**Kick-off: elevating seam welder for vessel shells**

Small tank and vessel shops bend sheet into shells and weld the seams by hand. They need one station that welds the lengthwise seam of a shell by plasma or TIG, and then the girth seams between shells. It comes with a loading cart and turning rolls. We build to order for one customer's hall at a time, three a year at most, so nothing may depend on tooling that needs a series to pay for it.

**Work**
- Lengthwise seams to 3000 mm, the width of the customers' bending rolls. Sheet to 10 mm.
- Shells 500 to 4000 mm across; the upper figure is the road limit.
- Both edges held along the whole seam with at least 25 kN per metre on each side, with gas under the root.
- Girth seams on the same shells, up to 6 t.
- Shells to 3 t loaded from the floor without the crane.

**Welding**
- Plasma to 300 A, TIG to 500 A.
- Speeds from 100 to 1000 mm/min on both kinds of seam.
- Torch and fittings 10 kg, adjustable under way by 80 mm across and 150 mm in height.

**Handling and safety**
- Full change of working height within 5 minutes.
- A power cut must neither drop a load nor open the clamps.
- The operator must reach the whole seam from above, behind a guard rail to EN ISO 14122-3.

**Hall**
- Flat slab, no pit, 12 x 8.5 m free, crane hook at 8 m.
- Machine mass 18 t at most.
- 400 V three-phase, 45 kW.
- The control cabinet is a separate order; bring its cables to one point.

**Cost**
- Works cost 280,000 euros.

Layout, processes and suppliers are open.

# The design

**What has to be held and lifted**

The seam's height must follow the shell. For the cart to stand under a 4000 mm shell, the seam has to reach about 4600 mm; for small shells it should come down to about 2 m. I estimate the lifted structure at 4.8 t. With a 3 t shell on it that is 77 kN. The clamps press harder than that: 25 kN/m on two sides of 3 m is 150 kN, all of it on a beam inside the shell.

**Four columns around the shell**

One mast at the rear would leave the loading end free, but 77 kN acting 1880 mm in front of it puts 145 kN m on its guides, and the far end nods. Four columns, 3760 mm apart along the seam, carry a rear crossbeam and a front portal instead. The largest shell passes the feet of the portal legs with about 60 mm on each side.

Counterweights would spare the motor, but another 4.8 t on a 15.7 t machine makes 20.5 t, over the limit. Screws lift the full weight.

**One motor for four screws**

Four motors with encoders would need synchronising. The cost aim decides for one 5.5 kW brake motor, with line shafts to four bought worm jacks. Its 36.2 N m, through 24:1 at 75%, gives 652 N m. On Tr60 x 9 screws at 33% that lifts 2π x 652 x 0.33 / 0.009 = 150 kN. At 60.4 rpm the 2640 mm stroke takes 291 s.

The screws lock themselves, and a safety nut follows each bronze nut. With the lift up, about 2800 mm of screw is in compression. On a 50 mm core it buckles at about 80 kN, against 38 kN if only two screws carry everything.

The 3436 mm side shafts, 30 mm thick, would whirl near 307 rpm, below their 483 rpm. A bearing at mid-length prevents that.

**Pressing both edges evenly**

A rigid clamping bar cannot follow uneven sheet, and a cylinder for every finger means 82 cylinders. I use 41 aluminium fingers a side at 76 mm pitch, 3116 mm in all, pressed by one flat air hose. At 6 bar, with 68 mm of the hose still bearing, 250 mm from the pivot and 350 mm from pivot to tip, the force is 0.6 x 68 x 250 / 350 = 29 N/mm. A smaller hose lifts the fingers.

Copper tips take the heat. They open 12 mm above the backing bar, which leaves 2 mm over the thickest sheet, less the mandrel's camber.

**A mandrel open at one end**

The shell slides on from the front, so the mandrel must be free there while loading. If it stayed free, 182 kN of clamping would push its end down by about 24 mm. A latch on the portal therefore closes under its nose and takes 182 x 1792 / 3765 = 87 kN. A bolted support would do as well, but costs time at every shell. The latch is a swinging stirrup. Its roller runs on four needle bearings of 56 kN each, and a gas spring balances it.

The mandrel is a welded S355 box, 180 x 260 mm. Held at both ends it sags by up to about 3.6 mm, so it is welded with 1.5 mm of camber. Its top edges need a shell of at least 425 mm.

Six copper backing bars lie on top, with 1.5 mm between them for expansion. One tube feeds gas under all of them, and a water loop cools the mandrel's top flat.

**One track for both kinds of seam**

A second torch boom over the turning rolls would repeat carriage, drives and cables, and the cost aim rules that out. The track runs on past the rear columns instead. It is a 150 x 250 x 8 mm tube. A carriage of about 200 kg at the rear end bends it by roughly 3 mm, which the height slide corrects from the arc voltage.

A ball screw over 6 m would sag and whirl, so the carriage has a rack and pinion. 10 N m on a 20 mm radius gives 500 N, and 15 rpm gives 1885 mm/min.

The two torch slides share one construction, with strokes of 100 and 200 mm. A 16 x 5 ball screw turns 1.6 N m into about 1.8 kN, ample for a 10 kg torch.

**Cart and rolls**

The cart runs on needle bearings, so that it can be pushed by hand, and a single scissor lifts its deck by 1000 mm. At 200 bar its 110 mm cylinder gives 190 kN. I estimate 161 kN at the start of the lift with 3 t, still to be tested.

The turning rolls stand under the track's rear end, on two stands that move across the machine. Cart and stands run on flat rails on the slab, so no pit is needed.

**Making three a year**

At this volume the frame is S235, with S355 where stress or wear asks for it. Flats and tubes are sawn, plates cut, holes drilled in jigs, and the pieces welded. Even the columns are built up from flats and plate. Covers and trays are folded sheet.

Accuracy is cut only where it is needed. Short pads on the finished track are milled in line for the rails, and dowel holes in beams, pedestal and portal are reamed after welding. Jacks, gearboxes, ball rails, ball screws, hoses, cylinder, torches and power sources are bought.

**Cables that follow the lift**

The cabinet's cables end at one connector box. A loop takes up the lift, and a duct and an energy chain lead on to the carriage. A switch puts one source at a time on the welding cable. The current returns from the mandrel's root or from a clamp on the shell, so none has to pass through a bearing.

**Erection and service**

The columns and the lift drive stand first. Crossbeam and portal are lowered over the screws, then come brackets and ties, pedestal, mandrel, clamps, track and carriage. The portal's top reaches 7.42 m on the way, which leaves 0.58 m for slings. Tips come off one by one with a screw from above. The bars slide out at the front.

**Check against the brief**

The raised roller brackets and the clamps' air tank with its check valve are not yet in the model. They hold up its release, and so do the headroom on the walkway, the pricing of the parts and the two questions to the buyer.

- Seam length: met, 3116 mm clamped.
- Sheet 10 mm: not shown. 12 - 10 - 1.5 leaves 0.5 mm at the cambered middle once the latch is shut, and the plate's thickness tolerance can use that up. How much lower the mandrel must be set on its screws has to be worked out.
- Shells 500 to 4000 mm, lengthwise: met. At 4000 mm a shell hangs 4600 - 4000 = 600 mm above the floor. The lowered cart, with its rollers 1050 mm from the middle, holds the shell's underside at 745 + √(2125² - 1050²) - 2000 = 592 mm, so it can bring the shell in. With 350 mm less lift the cart would stop at 3650 mm. The crane would have to hold larger shells from the front, because its ropes cannot pass the portal.
- Gas under the root: fed along the whole seam; its flow is to be tested.
- Clamping: 29 kN/m calculated, to be tested. No stop ends the stroke. The tips can follow 10 mm past the bar, against an estimated 8 mm of spring in mandrel and beams.
- Girth seams on 500 to 4000 mm: missed at the lower end. Below about 1250 mm the torch does not reach down to a shell on the rolls. Small shells need raised roller brackets, whose height and steadiness have to be worked out. The upper end is met: the top of a 4000 mm shell lies at about 4670 mm, and the wire feeder ends at 4730 mm with the lift at its top. With 350 mm less lift, shells above 3750 mm would come up to the feeder.
- 6 t on the rolls: not shown. If four tyres share it evenly and sit within 40 degrees of the vertical, each bears 6 / (4 cos 40°) = 1.96 t of its 2 t. Sharing is to be tested, and the tyres must sit closer to the vertical by what the worst one needs.
- 3 t without the crane: missed. The cart brings in shells to 4000 mm, but a crane or truck must first set them on its rollers, 870 mm up. Question to the buyer: may a fork truck do it, or shall we price a floor-level lifter?
- Speeds: the top is met, 1885 mm/min on the track and 1200 at the rolls. 100 mm/min is to be tested.
- Torch load and height adjustment: met, 10 kg and 200 mm.
- Adjustment across: met over the rolls, 100 mm. Missed between the clamps, where the tips leave the torch only a few millimetres to each side. Question to the buyer: is that enough there?
- Plasma 300 A: met. TIG 500 A: needs an exchange torch for the same holder and leads, because the plasma torch bears only 380 A. It comes with the machine, at extra cost. Not shown for the 21 mm welding cables, whose copper has to be sized for 500 A through a whole seam.
- Height change: met, 291 s of the 300 s allowed.
- Power cut: the lift's screws lock, backed by the motor's brake because the jacks' 8:1 worms do not, a check valve holds the cart, and the air valves stay as they are. To be tested. But the hall's compressor stops too, and leakage then lets the clamps go: missed. They need a check valve and an air tank, whose size has to be worked out from the leakage.
- Guard rail: met, 1100 mm on both sides. The rear gate reaches 1102 mm; hung 20 mm lower, it would end 18 mm short. Toward the seam a toe board alone would keep nobody from falling over the clamp beam, so a second rail stands on it. The carriage's control box passes this rail with 100 mm to spare, room for a hand; 140 mm further out it would overhang the toe board by 40 mm.
- Reach: the walkway runs along the whole seam, but its edge is 560 mm away, with the clamp beam between. Missed over the rail: the seam lies 90 mm below the tread, so 1100 + 90 = 1190 mm below the handrail, beyond an arm's length. Kneeling, with the arm under the knee rail and the carriage stopped, it is to be tested. If that fails, a narrower clamp beam must let the walkway come nearer, and the carriage's control box must move in by as much to stay clear of the rail.
- Headroom on the walkway: open. With the lift up, the tread at 4690 mm leaves 1545 mm under the rear cross tie, which can trap a head on the way. Before release the tie must be moved, or the lift made to stop lower with anyone aboard.
- Floor: met, about 10.3 x 7.3 m, and 11.2 m long with a 4000 mm shell on the rolls. Hook height: met.
- Mass: 15.7 t estimated, met.
- Cabinet cables: met, they end at one point.
- Supply: met. The larger source, lift and cart pump together draw 52 A, or 36 kVA.
- Cost: not costed. The single lift motor, the shared track and the sawn and welded frame serve it, but the parts still have to be priced against the 280,000 euros before release.

design.py (build123d, millimetres) builds the pieces and their assembly, and ends with product, the parts list, where each made piece names the folder of its shop programs. Its other words: bodies: what moves as one, the first standing still; joins: how the copies of a body hold; joints: a tree, each at 0 in the pose drawn; stops: copies that meet at the end of a range; loops: pins that close a linkage; couples: gears, screws, belts and cables; cables: drawn only; order: each copy with the way it comes from, and how far; show: about six seconds of the product at work; stands: false if it is held, hung or bolted down; mounted: what a wall, door or bench holds; along: threaded on before the wire is fixed; carries: the load of its use; yearly: how many are made in a year; spec: the ratings, loads, sizes and flows of such a product; drives: what moves each axis; tools: tool points with their payload. Part 1 of 9:

FILE: design.py
"""Four-column elevating plasma and TIG seam welder, with its scissor cart and turning rolls.

x runs along the seam toward the portal, y across it, z up."""
import math
from functools import cache

from build123d import *


X, Y, Z = Vector(1, 0, 0), Vector(0, 1, 0), Vector(0, 0, 1)
SIDES = (-1, 1)
CUT = Mode.SUBTRACT
UPRIGHT = (Align.CENTER, Align.CENTER, Align.MIN)


def both(half, about=0):
    return about - half, about + half


def row(count, pitch, about=0):
    return [about + (k - (count - 1) / 2) * pitch for k in range(count)]


def grid(xs, ys, zs):
    xs, ys, zs = (v if isinstance(v, (tuple, list)) else [v] for v in (xs, ys, zs))
    return [Vector(x, y, z) for x in xs for y in ys for z in zs]


def aim(point, way):
    """The place at a point whose z axis lies along way."""
    return Plane(point, x_dir=Y if abs(way.X) > 0.9 else X, z_dir=way).location


def seats(points, way, *places):
    """Places for screws at these points, heads toward way, repeated at each of the places."""
    return [place * aim(point, way) for place in places or [Pos()] for point in points]


def each(places, *offsets):
    return [place * offset for place in places for offset in offsets]


def placed(points, *places):
    return [(place * Pos(point)).position for place in places for point in points]


def at(xs, ys, zs):
    return [Pos(point) for point in grid(xs, ys, zs)]


def turned(side):
    """No turn on the near side, half a turn about z on the far side."""
    return Rot(0, 0, 90 + 90 * side)

# Materials and finishes
S235, S355, C45, ALLOY, SHEET = "mild steel S235", "structural steel S355", "steel C45", "alloy steel 42CrMo4", "steel DC01"
GALVANISED, STAINLESS = "galvanised steel DX51D", "stainless steel 304"
WEAR = "wear steel 450 HB"
ALUMINIUM, COPPER, BRONZE, LAMINATE = "aluminium 6061-T6", "copper", "phosphor bronze", "phenolic laminate"
YELLOW, LEMON, RED, BLUE = "#eadb70 paint", "#f4dc1e paint", "#94302a paint", "#3d7cc0 paint"
GREY, PALE, BROWN, DARK = "#8c9194 paint", "#d2d4d0 paint", "#6b5548 paint", "#34363a paint"
BRIGHT, BLACKENED, ANODISED = "bright steel", "blackened steel", "aluminium"

# Metric fasteners
CLEAR = {3: 3.4, 4: 4.5, 5: 5.5, 6: 6.6, 8: 9, 10: 11, 12: 13.5, 14: 15.5, 16: 17.5, 20: 22}
HEX_HEAD = {4: (7, 2.8), 8: (13, 5.3), 10: (16, 6.4), 12: (18, 7.5), 14: (21, 8.8), 16: (24, 10), 20: (30, 12.5)}  # across flats, height
CAP_HEAD = {3: (5.5, 2.5), 4: (7, 3), 5: (8.5, 4), 6: (10, 5), 8: (13, 6), 10: (16, 8), 12: (18, 10), 16: (24, 14), 20: (30, 17)}  # diameter, key
BUTTON_HEAD = {4: (7.6, 2.2, 2.5), 5: (9.5, 2.75, 3), 6: (10.5, 3.3, 4), 8: (14, 4.4, 5)}  # diameter, height, key
CIRCLIP = {10: (9.6, 1, 14), 25: (23.9, 1.2, 31), 40: (37.5, 1.75, 47)}  # DIN 471: groove, thickness, outside
# Set screws and the nuts of the ball screws go in with medium threadlocker
SENSOR_D, SENSOR_L, SENSOR_GAP = 12, 60, 2  # inductive switch M12 x 1 for 4 mm, set in its thread and locked by a nut

# Columns: an outer I with an inner H bolted to its web. Each has its own frame: the I's web on y = 0, +y toward the seam
COLUMN_X, COLUMN_Y, COLUMN_TOP = 1880, 2610, 6350
FOOT_L, FOOT_OUT, FOOT_IN, FOOT_T, FOOT_CUT = 1100, 330, 750, 40, 230
ANCHOR_D, ANCHOR_POST_D, ANCHOR_POST_H, ANCHOR_WELL = 25, 110, 150, 50  # for M24 anchors, whose nuts lie in the posts
ANCHORS = grid(both(430), -80, 0)
I_DEPTH, I_WIDTH, I_WEB, I_FLANGE = 420, 180, 8, 12
H_DEPTH, H_WIDTH, H_WEB, H_FLANGE = 190, 200, 8, 16
H_BACK, H_FACE = I_WEB / 2, I_WEB / 2 + H_DEPTH
STITCH_BOLTS = grid(both(70), -H_BACK, [*row(6, 1020, 2930), 6250])
STIFFENER_T, STIFFENER_Z = 8, row(4, 1330, 2420)
CORNERS = [(sx, sy) for sy in SIDES for sx in SIDES]
COLUMNS = [Pos(sx * COLUMN_X, sy * COLUMN_Y) * turned(sy) for sx, sy in CORNERS]
REAR_COLUMNS, FRONT_COLUMNS = COLUMNS[0::2], COLUMNS[1::2]

# Lift stroke, guide rails and stops
# At the top the bar is at 4600, and a shell of 4000 hangs 600 above the floor, so that the cart can bring it in. The rolls take shells of 4000 too
LIFT_DOWN, LIFT_UP = -10, 2630
GUIDE_Z, GUIDE_L = row(3, 775, 1395), 220
GUIDE_RAIL_W, GUIDE_RAIL_T = 60, 20
RAIL_FOOT = GUIDE_Z[0] - GUIDE_L / 2 + LIFT_DOWN
REAR_RAIL_TOP, FRONT_RAIL_TOP = (z + GUIDE_L / 2 + LIFT_UP for z in GUIDE_Z[::2])
LIFT_STOP_W, LIFT_STOP_D, LIFT_STOP_H = 130, 55, 40
LIFT_STOP_SCREWS = grid(both(45), H_FACE + LIFT_STOP_D, 0)
LIFT_OVERRUN, CHEEK_SHORT = 10, 3  # the switches trip before the stops, on the cheek of a guide, which ends short of the rail
LIFT_SENSORS = grid(55, H_FACE + GUIDE_RAIL_T + CHEEK_SHORT - SENSOR_GAP, (RAIL_FOOT + LIFT_OVERRUN, REAR_RAIL_TOP - LIFT_OVERRUN))
SCREW_V = 480  # from the I's web to the lift screw
SCREW_Y = COLUMN_Y - SCREW_V

# Top ties
TIE = (90, 90, 4)
SIDE_TIE_Z, CROSS_TIE_Z, TIE_PLATE_T = 6240, 6280, 15
SIDE_TIE_END, CROSS_TIE_END = COLUMN_X - I_DEPTH / 2, COLUMN_Y - H_FACE
SIDE_TIE_PLATE_Z = (-310, 110)
SIDE_TIE_BOLTS = grid(TIE_PLATE_T, both(70), (-270, -200, 10, 75))
GUSSET_L, GUSSET_LAND, GUSSET_T, GUSSET_STRIP_L = 130, 40, 6, 260
CROSS_TIE_PLATE_H, CROSS_TIE_BOLTS = 130, grid(both(72), TIE_PLATE_T, both(40))
SIDE_TIE_ENDS = [Pos(sx * SIDE_TIE_END, sy * COLUMN_Y, SIDE_TIE_Z) * turned(sx) for sx, sy in CORNERS]
CROSS_TIE_ENDS = [Pos(sx * COLUMN_X, sy * CROSS_TIE_END, CROSS_TIE_Z) * turned(sy) for sx in SIDES for sy in SIDES]
GUSSET_RISE = -SIDE_TIE_PLATE_Z[0] - TIE[1] / 2
GUSSET_STRIP = Pos(TIE_PLATE_T + (GUSSET_L + GUSSET_LAND) / 2, 0, SIDE_TIE_PLATE_Z[0] + GUSSET_RISE / 2) * Rot(0, -math.degrees(math.atan2(GUSSET_RISE, GUSSET_L - GUSSET_LAND)), 0)

# Screw brackets: z = 0 is the underside of the arm
REAR_BRACKET_Z, FRONT_BRACKET_Z = 3610, 5110
BRACKET_H, BRACKET_BACK_T, BRACKET_ARM_W, BRACKET_ARM_T, BRACKET_STRUT_T, BRACKET_STRUT_W = 340, 15, 160, 20, 10, 70
BRACKET_ROOT, BRACKET_TIP = H_FACE + BRACKET_BACK_T, SCREW_V + BRACKET_ARM_W / 2
BRACKET_BOLTS = grid(both(45), BRACKET_ROOT, (100, 280))
BRACKETS = [column * Pos(0, 0, REAR_BRACKET_Z if sx < 0 else FRONT_BRACKET_Z) for column, (sx, sy) in zip(COLUMNS, CORNERS)]
UCF_SIDE, UCF_T, UCF_H, UCF_BORE, UCF_RING_D, UCF_RING_Z = 130, 16, 36, 40, 52, (2, 51)  # flanged bearing unit UCF208
UCF_BOLTS, UCF_PASS_D = grid(both(51), both(51), UCF_T), 50
STEADIES = each(BRACKETS, Pos(0, SCREW_V, BRACKET_ARM_T))

# Lift drive under the floor covers
SHAFT_Z, SHAFT_D, KEY_W, KEY_TOP, KEY_L = 190, 30, 8, 18, 40
STOOL_L, STOOL_W, STOOL_V, STOOL_T, BEARER = 700, 270, 450, 20, 50
STOOL_TOP = FOOT_T + BEARER + STOOL_T
AXIS_H = SHAFT_Z - STOOL_TOP
WORM_OFFSET, WORM_END, WORM_D = 63, 160, 36
DRIVE_RATIO, WORM_RATIO = 3, 8  # the line shafts turn at 483 rpm, half their lowest whirling speed
JACK_D, JACK_H, JACK_FOOT_T = 150, 160, 22
JACK_BOLTS = grid(both(115), (-110, 80), JACK_FOOT_T)
LIFT_SCREW_D, LIFT_LEAD = 60, 9  # Tr60 x 9
LIFT_NUT_D, LIFT_NUT_L, LIFT_NUT_FLANGE_D, LIFT_NUT_FLANGE_T, SAFETY_NUT_L = 90, 110, 200, 25, 50
LIFT_NUT_BOLTS = grid(both(60), both(60), -LIFT_NUT_FLANGE_T)
BEVEL_GAP, BEVEL_D, BEVEL_END, BEVEL_FOOT, BEVEL_FOOT_T, BEVEL_GEAR_R = 270, 120, 108, 160, 15, 40
BEVEL_BOLTS = grid(both(66), both(66), BEVEL_FOOT_T)
DRIVE_X, LINE_Y = -COLUMN_X - BEVEL_GAP, SCREW_Y + WORM_OFFSET
JACKS = each(COLUMNS, Pos(0, SCREW_V, STOOL_TOP))
BEVELS = [Pos(DRIVE_X, s * LINE_Y, STOOL_TOP) * Rot(0, 0, -45 - 45 * s) for s in SIDES]
DRIVE_BASE, DRIVE_AT = (400, 700), Pos(DRIVE_X, 0, SHAFT_Z)
DRIVE_BOX_D, DRIVE_BOX_L, DRIVE_END, DRIVE_BOLTS = 220, 166, 150, grid(both(80), both(125), FOOT_T + 20 - SHAFT_Z)
MOTOR_FACE, MOTOR_FLANGE_D, MOTOR_D, MOTOR_L, MOTOR_FINS = 130, 290, 258, 470, 20  # IEC 132 with its brake
GLAND_L = 25
MOTOR_GLAND = Vector(130, 188 + GLAND_L, 0)
# Jaw couplings take up 0.25 of offset and 0.9 degrees; set on by one jaw, a coupling levels its jack by 0.28
COUPLING_D, COUPLING_L, COUPLING_SPIDER, COUPLING_PIN_D, COUPLING_HOLE_AT, SHAFT_GAP = 65, 90, 20, 8, 24, 2
SHAFT_BOSS_D, JACK_BOSS_END, DRIVE_BOSS_END = 80, 95, 102
SIDE_SHAFT_L = 2 * (COLUMN_X - WORM_END - SHAFT_GAP)
CROSS_SHAFT_L = LINE_Y - BEVEL_END - DRIVE_END - 2 * SHAFT_GAP
SIDE_SHAFTS = [Pos(0, s * LINE_Y, SHAFT_Z) for s in SIDES]
CROSS_SHAFTS = [Pos(DRIVE_X, s * (DRIVE_END + SHAFT_GAP + CROSS_SHAFT_L / 2), SHAFT_Z) * Rot(0, 0, 90) for s in SIDES]
UCP_H, UCP_L, UCP_W, UCP_FOOT_T, UCP_D, UCP_RING_D, UCP_RING_L = 42.9, 165, 48, 17, 82, 40, 38  # pillow block UCP206
UCP_BOLTS = grid(0, both(60.5), UCP_FOOT_T - UCP_H)
SOLE, STAND_T = (160, 240, 10), 50

# Floor covers and the guard on the near one
COVER_T, COVER_H, COVER_R = 5, 260, 6
SIDE_COVER_L, REAR_COVER_W, REAR_COVER_Y, REAR_COVER_NOTCH = 3480, 240, (260, 2300), 300
SIDE_COVER_Y, COVER_SCREW_Z, STOOL_SCREW_X = COLUMN_Y - STOOL_V, 25, 290
SIDE_COVERS = at(0, both(SIDE_COVER_Y), FOOT_T)
CLEAT_Y = (300, 1950)
GUARD_L, GUARD_W, GUARD_H, GUARD_T, GUARD_X = 290, 250, 220, 3, 1545
HOOD_L, HOOD_T, HOOD_LAP, HOOD_SKIRT = 120, 2, 18, 45  # a hood on each boss of jacks and gearbox, over the coupling or the spare end of the worm
HOOD_SCREW = Vector(-HOOD_LAP / 2, 0, SHAFT_BOSS_D / 2)
JACK_BOSSES = [Pos(s * JACK_BOSS_END, -WORM_OFFSET, AXIS_H) * turned(-s) for s in SIDES]
DRIVE_BOSSES = [Pos(0, s * DRIVE_BOSS_END, 0) * Rot(0, 0, 90 * s) for s in SIDES]
HOODS = each(JACKS, *JACK_BOSSES) + each([DRIVE_AT], *DRIVE_BOSSES)


def cover_profile(inside, height, t):
    half = (inside + t) / 2
    return [(-half, 0), (-half, height - t / 2), (half, height - t / 2), (half, 0)]


def coupling_places(shaft, length):
    """At both ends of a line shaft, with the pinned end inward."""
    return [shaft * turned(-s) * Pos((length + SHAFT_GAP) / 2, 0, 0) * Rot(90, 0, 0) * Rot(0, 90, 0) * Rot(0, 0, 90) for s in SIDES]


# Too deep for the brake in one piece, each cover is welded from two
SIDE_COVER_PROFILE = cover_profile(STOOL_W, COVER_H, COVER_T)[:2] + [(0, COVER_H - COVER_T / 2)]
REAR_COVER_PROFILE = cover_profile(REAR_COVER_W - 2 * COVER_T, COVER_H, COVER_T)[:2] + [(REAR_COVER_W / 2, COVER_H - COVER_T / 2)]
GUARD_PROFILE = cover_profile(GUARD_W, GUARD_H, GUARD_T)[:2] + [(0, GUARD_H - GUARD_T / 2)]
HOOD_PROFILE = [(y, z - HOOD_SKIRT) for y, z in cover_profile(SHAFT_BOSS_D + 1, HOOD_SKIRT + SHAFT_BOSS_D / 2 + HOOD_T, HOOD_T)]
SIDE_COUPLINGS = [coupling_places(shaft, SIDE_SHAFT_L) for shaft in SIDE_SHAFTS]
CROSS_COUPLINGS = [coupling_places(shaft, CROSS_SHAFT_L) for shaft in CROSS_SHAFTS]
CORNER_COUPLINGS = [side[0] * Pos(0, 0, 2 * WORM_END + SHAFT_GAP) for side in SIDE_COUPLINGS]
PINNED_COUPLINGS = [place for pair in SIDE_COUPLINGS + CROSS_COUPLINGS for place in pair]

# Flanged roller between two cheeks: the guides of the lift and the wheels of cart and roll stands. Its axis is x, its rail lies at -y
TREAD_D, TREAD_W, FLANGE_D, ROLLER_W, BUSH_D = 120, 61, 136, 88, 32
PIN_D, PIN_PLAY, PIN_HEAD_D, PIN_HEAD_T, PIN_TAIL = 25, 0.1, 50, 8, 5  # pressing a bush in takes 0.04 of the play
CHEEK_T, CHEEK_GAP, CHEEK_NOSE, CHEEK_BACK = 20, 89, TREAD_D / 2 - CHEEK_SHORT, 71
PIN_GRIP = CHEEK_GAP + 2 * CHEEK_T + 0.3
CHEEKS = at(both((CHEEK_GAP + CHEEK_T) / 2), 0, 0)
GUIDE_BASE_W, GUIDE_BASE_T = 200, 10
GUIDE_SHIM_T, GUIDE_SHIFT = 5, 8  # a guide is set to its rail by the thickness of its shim, and sideways in its slots
GUIDE_BOLTS = grid(both(81), CHEEK_BACK, both(80))
GUIDE_V = H_FACE + GUIDE_RAIL_T + TREAD_D / 2
GUIDES = each(REAR_COLUMNS, Pos(0, GUIDE_V, GUIDE_Z[0])) + each(FRONT_COLUMNS, *at(0, GUIDE_V, GUIDE_Z))
ALONG_X = Rot(0, 90, 0)
PIN_SEAT, CLIP_SEAT = Pos(PIN_GRIP / 2 - 0.15, 0, 0) * ALONG_X, Pos(-PIN_GRIP / 2 - 0.15 - CIRCLIP[PIN_D][1], 0, 0) * ALONG_X

# Portal legs and the end blocks of the rear crossbeam
LEG = (240, 240, 10)
LEG_Z, BLOCK_Z, NUT_PLATE_T, LEG_CAP_T, LEG_CAP_HOLE = (430, 2345), (405, 820), 25, 10, 80
LEG_SLOT_W, LEG_SLOT_L = 50, 160
SPAN = SCREW_Y - LEG[1] / 2

# Portal beam: its frame lies under the middle of the bottom flange
PORTAL_Z, PORTAL_H, PORTAL_W, PORTAL_FLANGE, PORTAL_WEB, RIB_T = 1990, 340, 200, 15, 12, 10
PORTAL = Pos(COLUMN_X, 0, PORTAL_Z)
HUMP_TOP, HUMP_HALF, HUMP_FOOT, HUMP_W, TOP_FLANGE_END = 635, 345, 800, 100, 560
PORTAL_RIB_W = (PORTAL_W - PORTAL_WEB) / 2
PORTAL_RIBS = at((PORTAL_W + PORTAL_WEB) / 4, (-1120, -830, 830, 1120), PORTAL_H / 2) + at(-(PORTAL_W + PORTAL_WEB) / 4, both(830), PORTAL_H / 2)
HUMP_POST_H, ROOF_RIB_L, ROOF_RIB_AT, ROOF_RIB_SLOPE = 300, 470, (390, 285), 14
HUMP_SLOPE = math.degrees(math.atan2(HUMP_TOP - PORTAL_H, HUMP_FOOT - HUMP_HALF))
HUMP_SLOPE_L = 530
BRACE_OUTER, BRACE_INNER, BRACE_W, BRACE_FLANGE, BRACE_WEB = 1075, 590, 170, 12, 10  # legs of the two 45 degree edges
BRACE_STEP = BRACE_FLANGE * math.sqrt(2)
BRACES = [PORTAL * turned(s) * Pos(0, -SPAN, 0) for s in SIDES]
CLAMP_FRONT_BOLTS = grid(0, (-470, -330), (2090, 2170)) + [Vector(0, -150, 2065)]  # as on the near side
LATCH_BOLTS, LATCH_SHIFT = grid(0, both(28), (2300, 2400)), 10
LATCH_RIB_T, LATCH_RIB_KNEE = 20, 450  # behind the web; it carries the latch's 87 kN at 144 from the web

# Rear crossbeam: its frame lies on the middle of the top flange
CROSSBEAM_Z, CROSSBEAM_H, CROSSBEAM_W, CROSSBEAM_FLANGE, CROSSBEAM_WEB = 790, 310, 240, 16, 10
CROSSBEAM = Pos(-COLUMN_X, 0, CROSSBEAM_Z)
CROSSBEAM_RIBS = at(both((CROSSBEAM_W + CROSSBEAM_WEB) / 4), (-500, -190, 190, 500), -CROSSBEAM_H / 2)
PEDESTAL_BOLTS = grid(both(70), (-550, -100, 100, 550), 20)
VALVE_AT, VALVE_SCREWS = Vector(-20, -1350, 0), grid(0, both(205), 6)
WALK_POST_Y, WALK_FOOT_BOLTS = (900, 1220), grid(both(70), (980, 1140), 10)
DUCT_Y, DUCT_CLEAT, DUCT_SCREW_Z = -940, (60, 40), (-250, -50)
OUTRIGGER, OUTRIGGER_L = (100, 100, 5), 585  # on the far block, so that the cables hang outside a shell of 4000

# Pedestal
PEDESTAL_BACK, PEDESTAL_FACE = both(CROSSBEAM_W / 2, -COLUMN_X)
PEDESTAL_HALF, PEDESTAL_TOP, PEDESTAL_BASE_L, PEDESTAL_T, PEDESTAL_SKIN = 500, 2185, 1180, 20, 10
PEDESTAL_FOOT = CROSSBEAM_Z + PEDESTAL_T
PEDESTAL_INSIDE = PEDESTAL_BACK + PEDESTAL_SKIN, PEDESTAL_FACE - PEDESTAL_T
RECESS_HALF, RECESS_TOP, NOTCH_Z = 190, 1500, 2000
BACK_COVER_T, BACK_COVER_LAP = 3, 60  # over a hand hole between the recess and the notch
BACK_COVER_SCREWS = grid(PEDESTAL_BACK - BACK_COVER_T, both(RECESS_HALF - BACK_COVER_LAP / 2), (RECESS_TOP + BACK_COVER_LAP, NOTCH_Z - BACK_COVER_LAP))
PEDESTAL_SLOT, PEDESTAL_SLOT_Z = (240, 60), (1130, 1300)
JACK_BLOCK, JACK_BLOCK_Z, JACK_SCREW_X, JACK_SCREW_L = (50, 80, 40), 1440, 17, 70  # levels the mandrel and carries its root; the hoses take up the sheet's thickness

# Mandrel and backing bar
SEAM_X, SEAM_Z = 57, 1970
MANDREL_W, MANDREL_Z, MANDREL_END = 180, (1690, 1950), 1800
# Under 180 kN of the clamps the mandrel sags by 1.5 to 3.6; it is welded with 1.5 of camber and drawn straight
MANDREL_FLANGE, MANDREL_T, MANDREL_WEB_Y, MANDREL_GUSSET = 40, 20, 70, 170
ROOT_W, ROOT_T, ROOT_Z, ROOT_PLAY = 360, 25, (1500, 1975), 20
MANDREL_START = PEDESTAL_FACE + ROOT_T
ROOT_BOLTS, RETURN_BOLT = grid(MANDREL_START, both(135), row(4, 120, 1740)), Vector(MANDREL_START, 0, 1600)
WATER_D, WATER_WALL, WATER_HALF, WATER_TAIL, WATER_STUB = 16, 1.5, 40, 70, 200  # cooling loop under the top flat
WATER_Z = MANDREL_Z[1] - MANDREL_FLANGE - WATER_D / 2
# The bars lie between two strips, each held at its middle by a set screw from the side, with room to grow by 165 K; they slide out at the front
BAR_PITCH, BAR_GROWTH, BAR_W, BAR_T, BAR_COUNT = 530, 1.5, 60, SEAM_Z - MANDREL_Z[1], 6
BAR_L, BARS, BAR_ENDS = BAR_PITCH - BAR_GROWTH, at(row(BAR_COUNT, BAR_PITCH, SEAM_X), 0, SEAM_Z), both(BAR_COUNT * BAR_PITCH / 2, SEAM_X)
BAR_STRIP, BAR_PLAY = (16, 14), 0.3
BAR_SCREWS = grid(row(BAR_COUNT, BAR_PITCH, SEAM_X), -BAR_W / 2 - BAR_STRIP[0], MANDREL_Z[1] + BAR_STRIP[1] / 2)
BAR_STOP_L, ENTRY_SLOPE, BAR_STOP_RAMP = 20, 1 / 4, 48  # the stop and two shoes above it lead the shell's edge into the clamps
BAR_STOP, BAR_STOP_SCREWS = Pos(BAR_ENDS[1], 0, SEAM_Z), grid(BAR_STOP_L / 2, both(15), 0)
# One tube takes the backing gas under all the bars; its jets meter it and blow through wider holes into the groove, so no joint is under pressure
GROOVE_W, GROOVE_DEPTH, GAS_W, GAS_DEPTH, GAS_HOLE_D, GAS_HOSE_D = 10, 5, 12, 10.5, 4, 6
GAS_TUBE_D, GAS_TUBE_WALL, GAS_TUBE_L, GAS_JET_D = 10, 1, BAR_COUNT * BAR_PITCH - 10, 0.8
GAS_HOLES = grid(row(10, 50), 0, 0)
GAS_PORT, GAS_FITTING_L = Vector(0, 0, 6 - BAR_T), 18
GAS_INLET, GAS_TUBE = Pos(BAR_ENDS[0] - BAR_STOP_L, 0, SEAM_Z), Pos(BAR_ENDS[0], 0, MANDREL_Z[1] + GAS_TUBE_D / 2)
WATER_X = MANDREL_START - WATER_TAIL, BAR_ENDS[1]
UNION_GRIP, UNION_L = 18, 37  # on the tube, and from the tube's end to the hose
HAND_HOLE = (150, 260)  # in the pedestal's shelves

# Clamp beams, drawn as the near one
BEAM_END_T = 40
BEAM_X = PEDESTAL_FACE + BEAM_END_T, COLUMN_X - PORTAL_WEB / 2 - BEAM_END_T
BEAM_L, BEAM_Y, BEAM_Z = BEAM_X[1] - BEAM_X[0], (-545, -55), (2030, 2230)
BEAM_T, BEAM_SKIN, BEAM_TOP_W, BEAM_SLOPE_W, BEAM_SLOPE = 15, 10, 160, 360, 28.5
BEAM_TOE = Vector(0, BEAM_Y[0] + BEAM_TOP_W + BEAM_SLOPE_W * math.cos(math.radians(BEAM_SLOPE)), BEAM_Z[0] + BEAM_T)
BEAM_HOLE_D, BEAM_HOLE_COUNT, BEAM_HOLE_PITCH = 100, 14, 255
BEAM_RIB_X = row(3, 4 * BEAM_HOLE_PITCH)
BEAM_SHOULDER, BEAM_TAB_Y, BEAM_TAB_Z = (-330, 2060), -200, 1810
BEAM_HAUNCH_Y, BEAM_HAUNCH_Z = -100, ROOT_Z[1] + ROOT_PLAY / 2  # the tab widens over the mandrel's root
CLAMP_REAR_BOLTS = grid(0, (-440, -260), (1860, 1960))
# Two dowels, ISO 8735, in each end hold a beam against the lift and twist of its clamp; they are m6 in H7 and go in with retaining compound
DOWEL_D, DOWEL_L, DOWEL_OVERSIZE, DOWEL_THREAD = 25, 50, 0.02, (16, 24)
CLAMP_REAR_DOWELS, CLAMP_FRONT_DOWELS = grid(0, (-465, -235), 1910), [Vector(0, -515, 2130), Vector(0, -110, 2060)]
POST_X, POST_FOOT = both(1540), BEAM_Z[1] + BEAM_T
POST_BOLTS = grid(both(35), (-520, -470), POST_FOOT)
BEAMS = [Pos(SEAM_X, 0, 0) * turned(s) for s in SIDES]

# Finger banks: each has its frame on the line of its pivots, +y toward the seam
# Each finger rocks by itself on a short rod that one screw holds from below; the fingers of a bank are listed as one body
FINGER_COUNT, FINGER_PITCH, FINGER_W, FINGER_T, FINGER_Y = 41, 76, 70, 30, (-70, 338)
PIVOT_Y, PIVOT_DROP, PIVOT_D, PIVOT_PLAY = -360, 27, 16, 0.1
PIVOT_SEAT_D, PIVOT_SEAT_Z, PIVOT_SPACER_D, PIVOT_WELL_D = 14, 5, 13, 15
TIP_W, TIP_L, TIP_T, TIP_REACH, TIP_REBATE, TIP_BEVEL = 75, 70, 8, 350, 2, 5
TIP_SEAT = Vector(0, TIP_REACH - TIP_L / 2, TIP_REBATE - FINGER_T / 2)
TIP_GAPS, TIP_SLOT_W, TIP_WELL_W, TIP_LAND = (3, 30), 7, 12, 9  # a tip is screwed from above, through a slot that sets the gap between the banks
TIP_SLOT_Y = [-PIVOT_Y - gap / 2 - TIP_L / 2 for gap in TIP_GAPS[::-1]]
TIP_SHOULDER = TIP_SLOT_Y[0] - TIP_L / 2
CLAMP_ANGLE = 1.9  # until the tips lie on the bar. No stop holds them there: at full force they follow 10 more, and mandrel and beam spring apart by 8 at most
BANK_L, FINGERS = FINGER_COUNT * FINGER_PITCH, at(row(FINGER_COUNT, FINGER_PITCH), 0, 0)
BANKS = each(BEAMS, Pos(0, PIVOT_Y, BEAM_Z[0] - PIVOT_DROP))
HOSE_Y, HOSE_W, RETURN_Y, RETURN_W, HOSE_WALL, HOSE_TAIL, HOSE_INLET_Z = 250, 105, -48, 40, 2, 80, 20.5
HOSE_CLAMP_W, HOSE_CLAMP_T, HOSE_SCREWS = 25, 6, grid(0, both(12), 0)
HOSE_CLAMPS = at(both(BANK_L / 2 + HOSE_TAIL - HOSE_CLAMP_W), (RETURN_Y, HOSE_Y), PIVOT_DROP - 2 * HOSE_WALL - HOSE_CLAMP_T)
SHOE_T, SHOE_LAND, SHOE_RAMP, SHOE_Z = 25, 20, 152, BEAM_Z[0] - PIVOT_DROP + TIP_SEAT.Z - TIP_T
SHOES = at(SEAM_X + BANK_L / 2 + 2, both(-BEAM_Y[1] - SHOE_T / 2), SHOE_Z)
# Two gauges are stood in the groove, against its far flank, and the first edge is butted on them; they are kept on the far beam
GAUGE_T, GAUGE_HALF, GAUGE_H, GAUGE_NECK = 3, 62, 150, 55
GAUGES = [Pos(x, -BEAM_Y[0] - BEAM_TOP_W / 2, BEAM_Z[1]) * Rot(0, 0, 90) for x in both(900, SEAM_X)]


def hose_places(y):
    """Under both beams, each with its inlet toward the pedestal."""
    return [Pos(SEAM_X, -s * (PIVOT_Y + y) - y, BEAM_Z[0] - PIVOT_DROP) for s in SIDES]


# Latch: a stirrup that swings under the mandrel's nose
LATCH = Pos(2030, 0, 2150)
LATCH_DROP, LATCH_PIN_D, LATCH_PLAY, LATCH_BAR_OVERSIZE = 360, 40, 0.5, 0.02
LATCH_ROLLER_D, LATCH_CUP, LATCH_GRIP_W, LATCH_REACH = 70, (47, 20), 30, 455  # the roller runs on four needle cups; the cheeks end in grips
LATCH_BLOCK_W, LATCH_CHEEK_W, LATCH_CHEEK_T, DOUBLER_W, DOUBLER_L, DOUBLER_T = 100, 90, 20, 86, 260, 12
LATCH_BACK = COLUMN_X + PORTAL_WEB / 2 - LATCH.position.X
LATCH_BLOCK_TOP, LATCH_BLOCK_LAND, LATCH_BLOCK_R = 290, 75, 50
LATCH_CHEEK_Y = (LATCH_BLOCK_W + LATCH_CHEEK_T) / 2 + LATCH_PLAY
LATCH_GRIP = 2 * LATCH_CHEEK_Y + LATCH_CHEEK_T + 0.3
LATCH_BAR, LATCH_BAR_GRIP = LATCH * Pos(0, 0, -LATCH_DROP), LATCH_GRIP + 2 * DOUBLER_T
LATCH_SCREW_SEAT = 66  # from the back of the block
LATCH_OPEN = 180 + math.degrees(math.asin((-LATCH_BACK - LATCH_CHEEK_W / 2) / LATCH_DROP))
LEDGE = (50, 80, 55)  # the latch block stands on the head of a screw, which sets its height and is locked by a nut
NOSE_W, NOSE_L, NOSE_Z, NOSE_FLAT, NOSE_R, NOSE_RELIEF_R = 80, 75, (1700, 1930), 4, 150, 8  # the seat runs on flat past the roller and then out in an arc
SENSOR_LUG_X = 15, 25
LATCH_SENSOR = Vector(LATCH.position.X - LATCH_CHEEK_W / 2 - SENSOR_GAP, -LATCH_CHEEK_Y, PORTAL_Z + PORTAL_FLANGE + 25)
# A gas spring of 1000 N carries the stirrup's 46 N m; it passes its dead centre 20 degrees out, so that it holds the latch shut and open
STRUT_CRANK, STRUT_REACH, STRUT_LEAN, STRUT_BOSS_D, STRUT_LUG_T, STRUT_SEAT = 55, 260, 20, 30, 20, 108.5
STRUT_PIN_D, STRUT_PIN_L, STRUT_TUBE, STRUT_ROD_D, STRUT_NECK, STRUT_STROKE = 12, 12, (22, 150), 10, 25, 120
STRUT_ENDS = [LATCH * place * Pos(0, STRUT_SEAT, 0) for place in (Rot(0, -STRUT_LEAN, 0) * Pos(0, 0, STRUT_REACH), Pos(0, 0, STRUT_CRANK))]  # on the portal and on the stirrup
STRUT_TOP, STRUT_FOOT = (end.position + Y * STRUT_PIN_L / 2 for end in STRUT_ENDS)
STRUT, STRUT_L = Plane(STRUT_TOP, x_dir=Y, z_dir=STRUT_FOOT - STRUT_TOP).location, (STRUT_FOOT - STRUT_TOP).length

# Track: a box beam on two posts on the near clamp beam, with rails on the side toward the seam and the rack on top
TRACK, TRACK_Y, TRACK_Z, TRACK_CAP_T = (150, 250, 8), -377, 2485, 6
# The beam is straightened after welding; then the pads of the rails are milled and the holes of the rack drilled, all in line. The pads are short lengths
RAIL_PAD, RAIL_PAD_SEAT, RAIL_PAD_COUNT, RAILS_X = (720, 40, 16), 12, 9, -1400
TRACK_REAR, TRACK_SPLICE, TRACK_FRONT = -4664, -2130, 1858
TRACK_BACK, TRACK_FACE = both(TRACK[0] / 2, TRACK_Y)
RAIL_FACE = TRACK_FACE + RAIL_PAD_SEAT
TRACK_BOTTOM, TRACK_TOP = both(TRACK[1] / 2, TRACK_Z)
POST_W, POST_RIB_T, POST_RIB_LAND = 160, 12, 40
POSTS = at([SEAM_X + x for x in POST_X], 0, 0)
CARRIAGE_X, TRAVEL, SADDLE_X = -3700, (-550, 5370), (-300, 100)
RAIL_W, RAIL_H, RAIL_WAIST, RAIL_SINK, RAIL_PITCH = 23, 22, 16.6, 9, 60  # profile rail, size 25
RUNNER_L, RUNNER_W, RUNNER_H, RUNNER_GAP, RUNNER_SCREWS = 84, 48, 40, 5.5, grid(both(17.5), both(17.5), 40)
TRACK_RAIL_L, TRACK_RAIL_Z = RAIL_PAD_COUNT * RAIL_PAD[0] // 2, both(85, TRACK_Z)
TRACK_RAIL_HOLES, RAIL_PAD_HOLES = (row(length // RAIL_PITCH, RAIL_PITCH) for length in (TRACK_RAIL_L, RAIL_PAD[0]))
TRACK_RAILS = [aim((x, RAIL_FACE, z), Y) for x in row(2, TRACK_RAIL_L, RAILS_X) for z in TRACK_RAIL_Z]
RAIL_PADS = [aim((x, TRACK_FACE, z), Y) for x in row(RAIL_PAD_COUNT, RAIL_PAD[0], RAILS_X) for z in TRACK_RAIL_Z]
MODULE, PRESSURE_ANGLE, BACKLASH, PINION_TEETH, RACK_TEETH = 2, 20, 0.1, 20, 953
RACK_SIDE, RACK_PITCH, PINION_X, PINION_Y = 20, math.pi * MODULE, -150, -362
RACK_L, RACK_OVERRUN = RACK_TEETH * RACK_PITCH, 93.5 * RACK_PITCH
RACK = Pos(CARRIAGE_X + PINION_X - RACK_OVERRUN, PINION_Y - MODULE * PINION_TEETH / 2, TRACK_TOP)  # on the pitch line, at the rear end
RACK_SCREWS = grid(row(24, 255, RACK_L / 2), -11, RACK_SIDE)
SADDLE_T, BUFFER_D, BUFFER_H, TRACK_STOP = 15, 30, 20, (20, 80, 90)
STOP_BUFFER, STOP_SENSOR = (Vector(x, RAIL_PAD_SEAT + RUNNER_H + SADDLE_T / 2, z) for x, z in ((0, 22), (BUFFER_H - SENSOR_GAP, -22)))
TRACK_STOPS = [Pos(CARRIAGE_X + travel + end + s * BUFFER_H, TRACK_FACE, TRACK_Z) * Rot(0, 90 + 90 * s, 0) for s, travel, end in zip(SIDES, TRAVEL, SADDLE_X)]

# Cable trays, energy chain and duct
TRAY_Y, TRAY_W, TRAY_H, TRAY_T, TRAY_SCREW_Y = DUCT_Y, 210, 72, 3, both(85, DUCT_Y)
LOWER_TRAY_Z, LOWER_TRAY_L = 2200, 1654  # in two lengths
LOWER_TRAY_X = row(2, LOWER_TRAY_L + 2, 75)
UPPER_TRAY_Z, UPPER_TRAY_L, UPPER_TRAY_X = 2750, 2000, -2860
TRAY_PROFILE = [(y, TRAY_H - z) for y, z in cover_profile(TRAY_W - 2 * TRAY_T, TRAY_H, TRAY_T)]
TRAY_ARM, TRAY_ARM_X = (40, 40, 5), row(4, 4 * BEAM_HOLE_PITCH, SEAM_X)
TRAY_BRACKET_X, TRAY_PAD, TRAY_PAD_Z, TRAY_SEAT_T = (-3540, -2500), (200, 10, 110), 2545, 8
TRAY_PAD_BOLTS = grid(both(70), TRACK_BACK - TRAY_PAD[1], TRAY_PAD_Z)
TRAY_BRACKETS = at(TRAY_BRACKET_X, 0, 0)
CHAIN_W, CHAIN_H, CHAIN_BAND, CHAIN_END_L, CHAIN_BEND_X, CHAIN_ARM_X = 130, 60, 12, 100, -1160, 90
CHAIN_Z = [z + TRAY_T + CHAIN_H / 2 for z in (LOWER_TRAY_Z, UPPER_TRAY_Z + 2)]
CHAIN_ENDS = [Pos(-1490, TRAY_Y, CHAIN_Z[0]), Pos(CARRIAGE_X - 200, TRAY_Y, CHAIN_Z[1]) * Rot(180, 0, 0)]  # fixed and moving
CHAIN_SCREWS = grid(-30, both((CHAIN_W - CHAIN_BAND) / 2), -CHAIN_H / 2)
DUCT_W, DUCT_DEPTH, DUCT_Z = 200, DUCT_CLEAT[0] + TRAY_T, (500, 2040)
DUCT_PROFILE = [(x, y + DUCT_Y) for y, x in cover_profile(DUCT_W - 2 * TRAY_T, DUCT_DEPTH, TRAY_T)]
DUCT_SCREWS = grid(DUCT_DEPTH, DUCT_Y, [CROSSBEAM_Z + z for z in DUCT_SCREW_Z])

# Walkway on the far side: it is boarded at the rear with the lift down, by rungs and a gate, and rides with the lift
HANDRAIL, HANDRAIL_TOP, HANDRAIL_Z, HANDRAIL_X, HANDRAIL_RETURN_Y = (40, 40, 3), 3160, (2720, 3140), (-COLUMN_X, -560, 610, 1900), (300, 1330)
WALK_FLOOR, WALK_Y, WALK_END, TREAD_T = HANDRAIL_TOP - 1100, (560, 1200), 1770, 5  # the rail's height is that of EN ISO 14122-3
JOIST, WALK_BEARER = (40, 140, 4), (40, 80, 4)  # the joists stand on the tread's edges and are its toe boards
WALK_X, WALK_Z = (-COLUMN_X - WALK_BEARER[0] / 2, COLUMN_X - PORTAL_WEB / 2), WALK_FLOOR - TREAD_T - WALK_BEARER[1]
WALK_POST, WALK_FOOT, WALK_RUNG_Z, RUNG_D = (60, 60, 4), (200, 400, 10), row(4, 250, (CROSSBEAM_Z + WALK_FLOOR) / 2), 25
GATE_D, GATE_L, GATE_Z, GATE_SET_OFF, GATE_POST_Y = 25, 520, (2640, 3150), 25, 660
GATE = Pos(HANDRAIL_X[0] + (HANDRAIL[0] + GATE_D) / 2, WALK_Y[1] - GATE_SET_OFF, 0)
GATE_OPEN = 90 + math.degrees(math.asin((GATE_SET_OFF + HANDRAIL[0] - GATE_D / 2) / GATE_L))
# A second rail stands on the toe board toward the seam; its last post stays clear of the portal's top flange
SEAM_RAIL_PITCH, SEAM_RAIL_Y = 1206, WALK_Y[0] + JOIST[0] / 2
SEAM_RAIL_X, SEAM_KNEE_X = (row(count, SEAM_RAIL_PITCH, HANDRAIL_X[0] + 1.5 * SEAM_RAIL_PITCH) for count in (4, 3))

# Ladder at the far front column
STILE, STILE_L, LADDER_LEAN, LADDER_Y, RUNG_Z = (50, 25, 3), 2140, 12.5, (2640, 3100), row(7, 280, 1120)
LADDER_BAR, LADDER_HEAD = (10, 600, 60), Vector(COLUMN_X + I_DEPTH / 2, 2830, STILE_L * math.cos(math.radians(LADDER_LEAN)))
LADDER = Pos(LADDER_HEAD.X + LADDER_BAR[0] + STILE_L * math.sin(math.radians(LADDER_LEAN)), 0, 0) * Rot(0, -LADDER_LEAN, 0)

# Carriage: x is measured from its origin on the track
CARRIAGE = Pos(CARRIAGE_X, 0, 0)
DECK_Z, DECK_X, DECK_Y, DECK_STEP = 2705, (SADDLE_X[0], 400), (-450, -130), (60, -50)
SADDLE_Y, SADDLE_FOOT, SADDLE_RIB_X, SADDLE_RIB_T, SADDLE_RIB_H = RAIL_FACE + RUNNER_H, 2280, (-190, -10), 10, 240
RUNNERS = [aim((x, RAIL_FACE, z), Y) for x in (SADDLE_X[1] - 50, SADDLE_X[0] + 50) for z in TRACK_RAIL_Z]
TRAVEL_MOTOR = Pos(PINION_X, PINION_Y, DECK_Z)
TRAVEL_FLANGE, TRAVEL_FLANGE_T, TRAVEL_PILOT_D, TRAVEL_SCREWS = (160, 130), 10, 60, grid(both(68), both(52), 10)
PINION_W, PINION_HUB_D, PINION_HUB_L, PINION_BORE, PINION_KEY = 19, 34, 16, 16, (5, 10.3)
PINION = Pos(PINION_X, PINION_Y, TRACK_TOP + 1) * Rot(0, 0, -90)
PINION_SCREW = Vector(PINION_KEY[1] - 0.3, 0, PINION_W + PINION_HUB_L / 2)

# Slide module, in two lengths: it travels along x, is driven at -x and is screwed down on z = 0
CROSS_STROKE, HEIGHT_STROKE, HEIGHT_DRAWN = 100, 200, -90
SLIDE = (170, 48, 10)  # channel
TABLE_L, TABLE_T, TABLE_Z, SLIDE_RAIL_Y = 120, 15, SLIDE[2] + RUNNER_H, 50
TABLE_TOP = TABLE_Z + TABLE_T
SLIDE_FEET, TABLE_THREADS, NUT_BLOCK_SCREWS = grid(both(80), both(25), 0), grid(both(45), both(25), TABLE_TOP), grid(both(12), both(20), TABLE_TOP)
TABLE_SCREWS = [p + Vector(0, s * SLIDE_RAIL_Y, TABLE_TOP - p.Z) for s in SIDES for p in RUNNER_SCREWS]
SPINDLE_Z, SPINDLE_D, SPINDLE_LEAD, BALL_NUT_D, BALL_NUT_FLANGE, BALL_NUT_PCD = 32, 16, 5, 28, (48, 40, 10), 38  # ball nut to DIN 69051
NUT_BLOCK, TABLE_WINDOW = (40, 50, 37), (14, 40)
BALL_NUT_SCREWS = [Vector(NUT_BLOCK[0] / 2 + BALL_NUT_FLANGE[2], p.Y, SPINDLE_Z + p.Z) for p in grid(0, both(BALL_NUT_PCD / 8**0.5), both(BALL_NUT_PCD / 8**0.5))]
END_T, END_H, END_LIP, END_LIP_D = 20, 64, 4, 22
BEARING_W, FIXED_BEARING, LOOSE_BEARING = 8, (12, 28), (10, 26)  # 6001 and 6000
END_SCREWS, END_SENSOR = grid(END_T, both((SLIDE[0] - SLIDE[2]) / 2), (12, 36)), Vector(SENSOR_GAP - (TABLE_L - RUNNER_L) / 2, SLIDE_RAIL_Y, 42)
SPACER_L, LOCK_THREAD_L, STUB_D, STUB_L = 6, 16, 10, 15
LANTERN_D, LANTERN_L, LANTERN_LIP, LANTERN_LIP_D, LANTERN_WINDOW = 56, 68, 3, 24, 22
GEAR_MOTOR_PILOT, GEAR_MOTOR_PCD, GEAR_MOTOR_SHAFT, GEAR_MOTOR_SHAFT_L = 32, 44, 12, 32
LANTERN_SCREWS = grid(both(GEAR_MOTOR_PCD / 8**0.5), both(GEAR_MOTOR_PCD / 8**0.5), 0)
FLEX_D, FLEX_L, FLEX_AT, FLEX_SCREW_AT = 25, 28, 35.5, 7  # coupling; its middle is measured from the end plate's back
CROSS_SLIDE = CARRIAGE * Pos(165, -190, DECK_Z) * Rot(0, 0, 90)
UPRIGHT_X, UPRIGHT_T, UPRIGHT_TOP, UPRIGHT_KNEE, UPRIGHT_RIB_H = 80, 15, 3320, 2930, 260
HEIGHT_SLIDE = CARRIAGE * Plane((UPRIGHT_X, 0, 3140), x_dir=-Z, z_dir=-X).location
SLIDES = (CROSS_SLIDE, CROSS_STROKE), (HEIGHT_SLIDE, HEIGHT_STROKE)
TABLES = [CROSS_SLIDE, HEIGHT_SLIDE * Pos(HEIGHT_DRAWN, 0, 0)]
DRIVE_ENDS, TAIL_ENDS = ([slide * turned(-s) * Pos((TABLE_L + stroke) / 2, 0, 0) for slide, stroke in SLIDES] for s in SIDES)  # +x points outward
LOOSE_SEAT_D = LOOSE_BEARING[1] - 0.01  # M7
SPINDLES, TAIL_SEATS = (each(ends, aim((0, 0, SPINDLE_Z), X)) for ends in (DRIVE_ENDS, TAIL_ENDS))
GEAR_MOTORS = each(SPINDLES, Pos(0, 0, END_T + LANTERN_L))
FLEXES = each(SPINDLES, Pos(0, 0, END_T + FLEX_AT))

# Ram and torch
RAM, RAM_FOOT, RAM_HEAD = (20, 80), 2330, 3290
RAM_FACE = UPRIGHT_X - TABLE_TOP - RAM[0]
TORCH = CARRIAGE * Pos(-45, 0, 2165)  # the nozzle's face
TORCH_D, TORCH_L, CUP_L, CUP_D = 36, 275, 40, (16, 28)
TORCH_TAILS = [Vector(x, y, TORCH_L + 18) for x, y in ((0, -12), (-12, 0), (12, 0), (0, 12))]  # water in with the current, plasma gas, shield gas, water out with the pilot arc
HOLDER = TORCH * Pos(0, 0, 195)
HOLDER_W, HOLDER_H, HOLDER_L, HOLDER_GAP = 70, 40, RAM_FACE - (CARRIAGE.inverse() * TORCH).position.X, 2
HOLDER_SCREWS, HOLDER_FEET = grid(-HOLDER_L, both(26), 0), grid(HOLDER_L + RAM[0], 0, both(10))
WIRE_GUIDE_D, WIRE_GUIDE_X, WIRE_GUIDE_L, WIRE_GUIDE_BEND, WIRE_GUIDE_R, WIRE_GUIDE_TIP = 6, -28, 214, 35, 20, 15
WIRE_GUIDE_TOP = Vector(WIRE_GUIDE_X, 0, 55)

# Wire feeder and spool
FEEDER = CARRIAGE * Pos(-530, 0, SADDLE_FOOT - 90)  # on the feed roll's axis
FEEDER_ARM, FEEDER_ARM_X, HANGER_W, HANGER_T, HANGER_END = (30, 30, 3), (-575, -200), 90, 10, 100
FEEDER_SCREWS, FEED_ROLL_D = grid(both(30), (35, 75), 80), 40
SPOOL = CARRIAGE * aim((-111, -148, 3011), -Y)  # on the face of its post
SPOOL_D, SPOOL_W, SPOOL_BORE, SPOOL_SEAT, SPOOL_POST = 300, 103, 52, 12, (60, 12)

# Boxes on the carriage, and the hoop that takes the cables from the chain
STARTER, STARTER_AT, STARTER_ARM, STARTER_ARM_X, SHELF_T = (700, 230, 210), Vector(650, -215, 2790), (80, 80, 4), (270, 950), 5
STARTER_SCREWS = grid(both(300), both(85), 0)
STARTER_INLETS, STARTER_OUTLETS = grid(STARTER[0] / 2 + 15, row(4, 50), (60, 120))[:7], grid(-STARTER[0] / 2 - 15, row(4, 50), 160)
HOOP_D, HOOP_WALL, HOOP_R, HOOP_Y, HOOP_TOP, CHAIN_PLATE_T = 48.3, 3.2, 120, -405, 3200, 10
HOOP_END = CHAIN_Z[1] + CHAIN_H / 2 + CHAIN_PLATE_T
BOX_ARM, BOX_ARM_Y = (100, 40, 5), (-230, 460)  # arm and box pass the seam rail with 100 to spare for a hand
CONTROL = CARRIAGE * Pos(-180, 335, DECK_Z + BOX_ARM[0])
CONTROL_D, CONTROL_W, CONTROL_H, CONTROL_T, CONTROL_LIP, CONTROL_FLOOR_T = 140, 250, 455, 2, 22, 5
CONTROL_FRONT, CONTROL_BACK = both(CONTROL_D / 2)
CONTROL_PROFILE = [((CONTROL_D - CONTROL_T) / 2 * sx, (CONTROL_W - CONTROL_T) / 2 * sy - lip * sy)
                   for sx, sy, lip in ((-1, -1, CONTROL_LIP), (-1, -1, 0), (1, -1, 0), (1, 1, 0), (-1, 1, 0), (-1, 1, CONTROL_LIP))]
CONTROL_FEET, GLANDS, GLAND_D, MULTICORE_GLAND_D = grid(0, both(90), CONTROL_FLOOR_T), grid(both(42), both(45), 0), 20, 32
DOOR_SCREWS, CLINCH_HOLE = grid(CONTROL_FRONT, both(CONTROL_W / 2 - 14), both(190, CONTROL_H / 2)), 5.4
STOP_BUTTON, JOG_SWITCHES, BUTTON_D = Vector(CONTROL_FRONT - CONTROL_T, 0, 390), grid(CONTROL_FRONT - CONTROL_T, row(3, 60), 310), 22
EARTH_STUDS, EARTH_NUT_H = [Vector(CONTROL_BACK, 0, 40), Vector(CONTROL_FRONT - CONTROL_T, 0, 40)], 3.2  # of shell and door, on bare metal
BOARD, BOARD_HOLES, STANDOFF_D, STANDOFF_L = (90, 60, 1.6), grid(both(40), both(25), 0), 4.2, 10
BOARDS = [aim((CONTROL_BACK - STANDOFF_L, y, 370), -X) for y in both(50)]
DC_DRIVE, DC_DRIVE_SCREWS = (90, 130, 70), grid(0, both(50), 0)
DC_DRIVES = [aim((CONTROL_BACK - CONTROL_T, y, 230), -X) for y in both(50)]
TERMINALS, TERMINAL_SCREWS = aim((CONTROL_BACK - CONTROL_T, 0, 100), -X), grid(both(90), 0, 0)


def slide_rail_holes(stroke):
    return row((TABLE_L + stroke - 20) // RAIL_PITCH + 1, RAIL_PITCH)

# Floor rails and the wheels on them
FLOOR_RAIL, FLOOR_RAIL_HOLES, RAIL_STOP, RAIL_STOP_AT = (6000, GUIDE_RAIL_W, 12), row(7, 900), (40, 50, 80), 2960  # each pair is set to its wheels before the floor is drilled
WHEEL_Z, WHEELBASE = FLOOR_RAIL[2] + TREAD_D / 2, 770
WHEEL_TOP = WHEEL_Z + CHEEK_BACK
WHEEL_REACH = WHEELBASE / 2 + TREAD_D / 2
CART_X, CART_RAIL_X, CART_GAUGE = 560, 2000, 1280
CART = Pos(CART_X, 0, 0)
CART_RAILS = at(CART_RAIL_X, both(CART_GAUGE / 2), 0)
CART_RANGE = [CART_RAIL_X - CART_X + s * (RAIL_STOP_AT - WHEEL_REACH) for s in SIDES]
ROLLS_X, ROLLS_RAIL_Y, ROLLS_GAUGE = -4180, -600, 1220

ROLLS_RAILS = [Pos(x, ROLLS_RAIL_Y, 0) * Rot(0, 0, 90) for x in both(ROLLS_GAUGE / 2, ROLLS_X)]


def wheel_places(gauge):
    """Four wheels that run along x."""
    return [Pos(p) * Rot(0, 0, 90) * Rot(90, 0, 0) for p in grid(both(WHEELBASE / 2), both(gauge / 2), WHEEL_Z)]


# One wheel of the cart and of each roll stand has a hand screw in its outer cheek, which clamps it against the inner one
BRAKE_D, BRAKE_PITCH, BRAKE_L, BRAKE_AT, BRAKE_CHEEK = 12, 1.75, 80, Vector(0, 0, 42), 4
BRAKE_SEAT, BRAKE_TURN = aim(BRAKE_AT - X * CHEEK_GAP / 2, -X), 360 * (CHEEK_GAP - ROLLER_W) / 2 / BRAKE_PITCH


def plain_cheeks(wheels):
    return [place for k, place in enumerate(each(wheels, *CHEEKS)) if k != BRAKE_CHEEK]


# Scissor cart
CART_WHEELS = each([CART], *wheel_places(CART_GAUGE))
CART_BASE, CART_BEAM, CART_WINDOW = (1000, 1620, 15), (60, 100, 5), (170, 560)
CART_RIB, CART_RIB_HOLE = (20, 100), Vector(0, 515, 100)  # under the base, from the arms' lugs to the cylinder's beam, with a hole for the hose
NEEDLE_L, NEEDLE_PLAY, NEEDLE_OVERSIZE = 30, 0.03, 0.05  # the wheels run on needles, so that the loaded cart is pushed by hand; a drawn cup is oversize until pressed in
CART_FLOOR = WHEEL_TOP + CART_BASE[2]
CART_DECK, CART_DECK_Z, SKIRT_H, SKIRT_T = (1070, 1660, 12), 388, 75, 8  # lowered, the skirts leave 55 for toes
ARM_L, ARM_T, ARM_END_R, ARM_MID_R, ARM_X, ARM_GAP = 1400, 25, 35, 70, 212.5, 0.5
ARM_BUSH_D, ARM_PIVOTS = 28, grid(0, (0, ARM_L / 2), 0)
RACE, RACE_L, RACE_Y, SLIDER_D, SLIDER_W = (80, 55, 8), 700, 395, 62, 40  # a roller runs on the upper flange of its race, clear of the lower one
LOW_PIN_Z, HIGH_PIN_Z, SCISSOR_STROKE = CART_FLOOR + RACE[0] / 2, CART_DECK_Z - RACE[0] / 2, 1000
ARM_DOWN, ARM_UP = (math.degrees(math.asin((HIGH_PIN_Z - LOW_PIN_Z + rise) / ARM_L)) for rise in (0, SCISSOR_STROKE))
ARM_HALF_SPAN = ARM_L / 2 * math.cos(math.radians(ARM_DOWN))
OUTER_ARM_X, SCISSOR_GRIP = ARM_X + ARM_T + ARM_GAP, 2 * (ARM_T + ARM_GAP)
SLIDER_OFFSET, AXLE_GRIP = (ARM_T + SLIDER_W) / 2 + ARM_GAP, ARM_T + ARM_GAP + SLIDER_W + 0.3
SCISSOR_LUG_T, SCISSOR_LUG_HALF = 12, 50
SCISSOR_LUGS = both((SCISSOR_GRIP - SCISSOR_LUG_T - 0.4) / 2)
INNER_ARMS = CART * Pos(0, -ARM_HALF_SPAN, LOW_PIN_Z) * Rot(ARM_DOWN, 0, 0)
OUTER_ARMS = CART * Pos(0, -ARM_HALF_SPAN, HIGH_PIN_Z) * Rot(-ARM_DOWN, 0, 0)
TORQUE_TUBE, TORQUE_TUBE_AT, OUTER_TIE, OUTER_TIE_AT = (120, 100, 10), 470, (60, 60, 5), 70
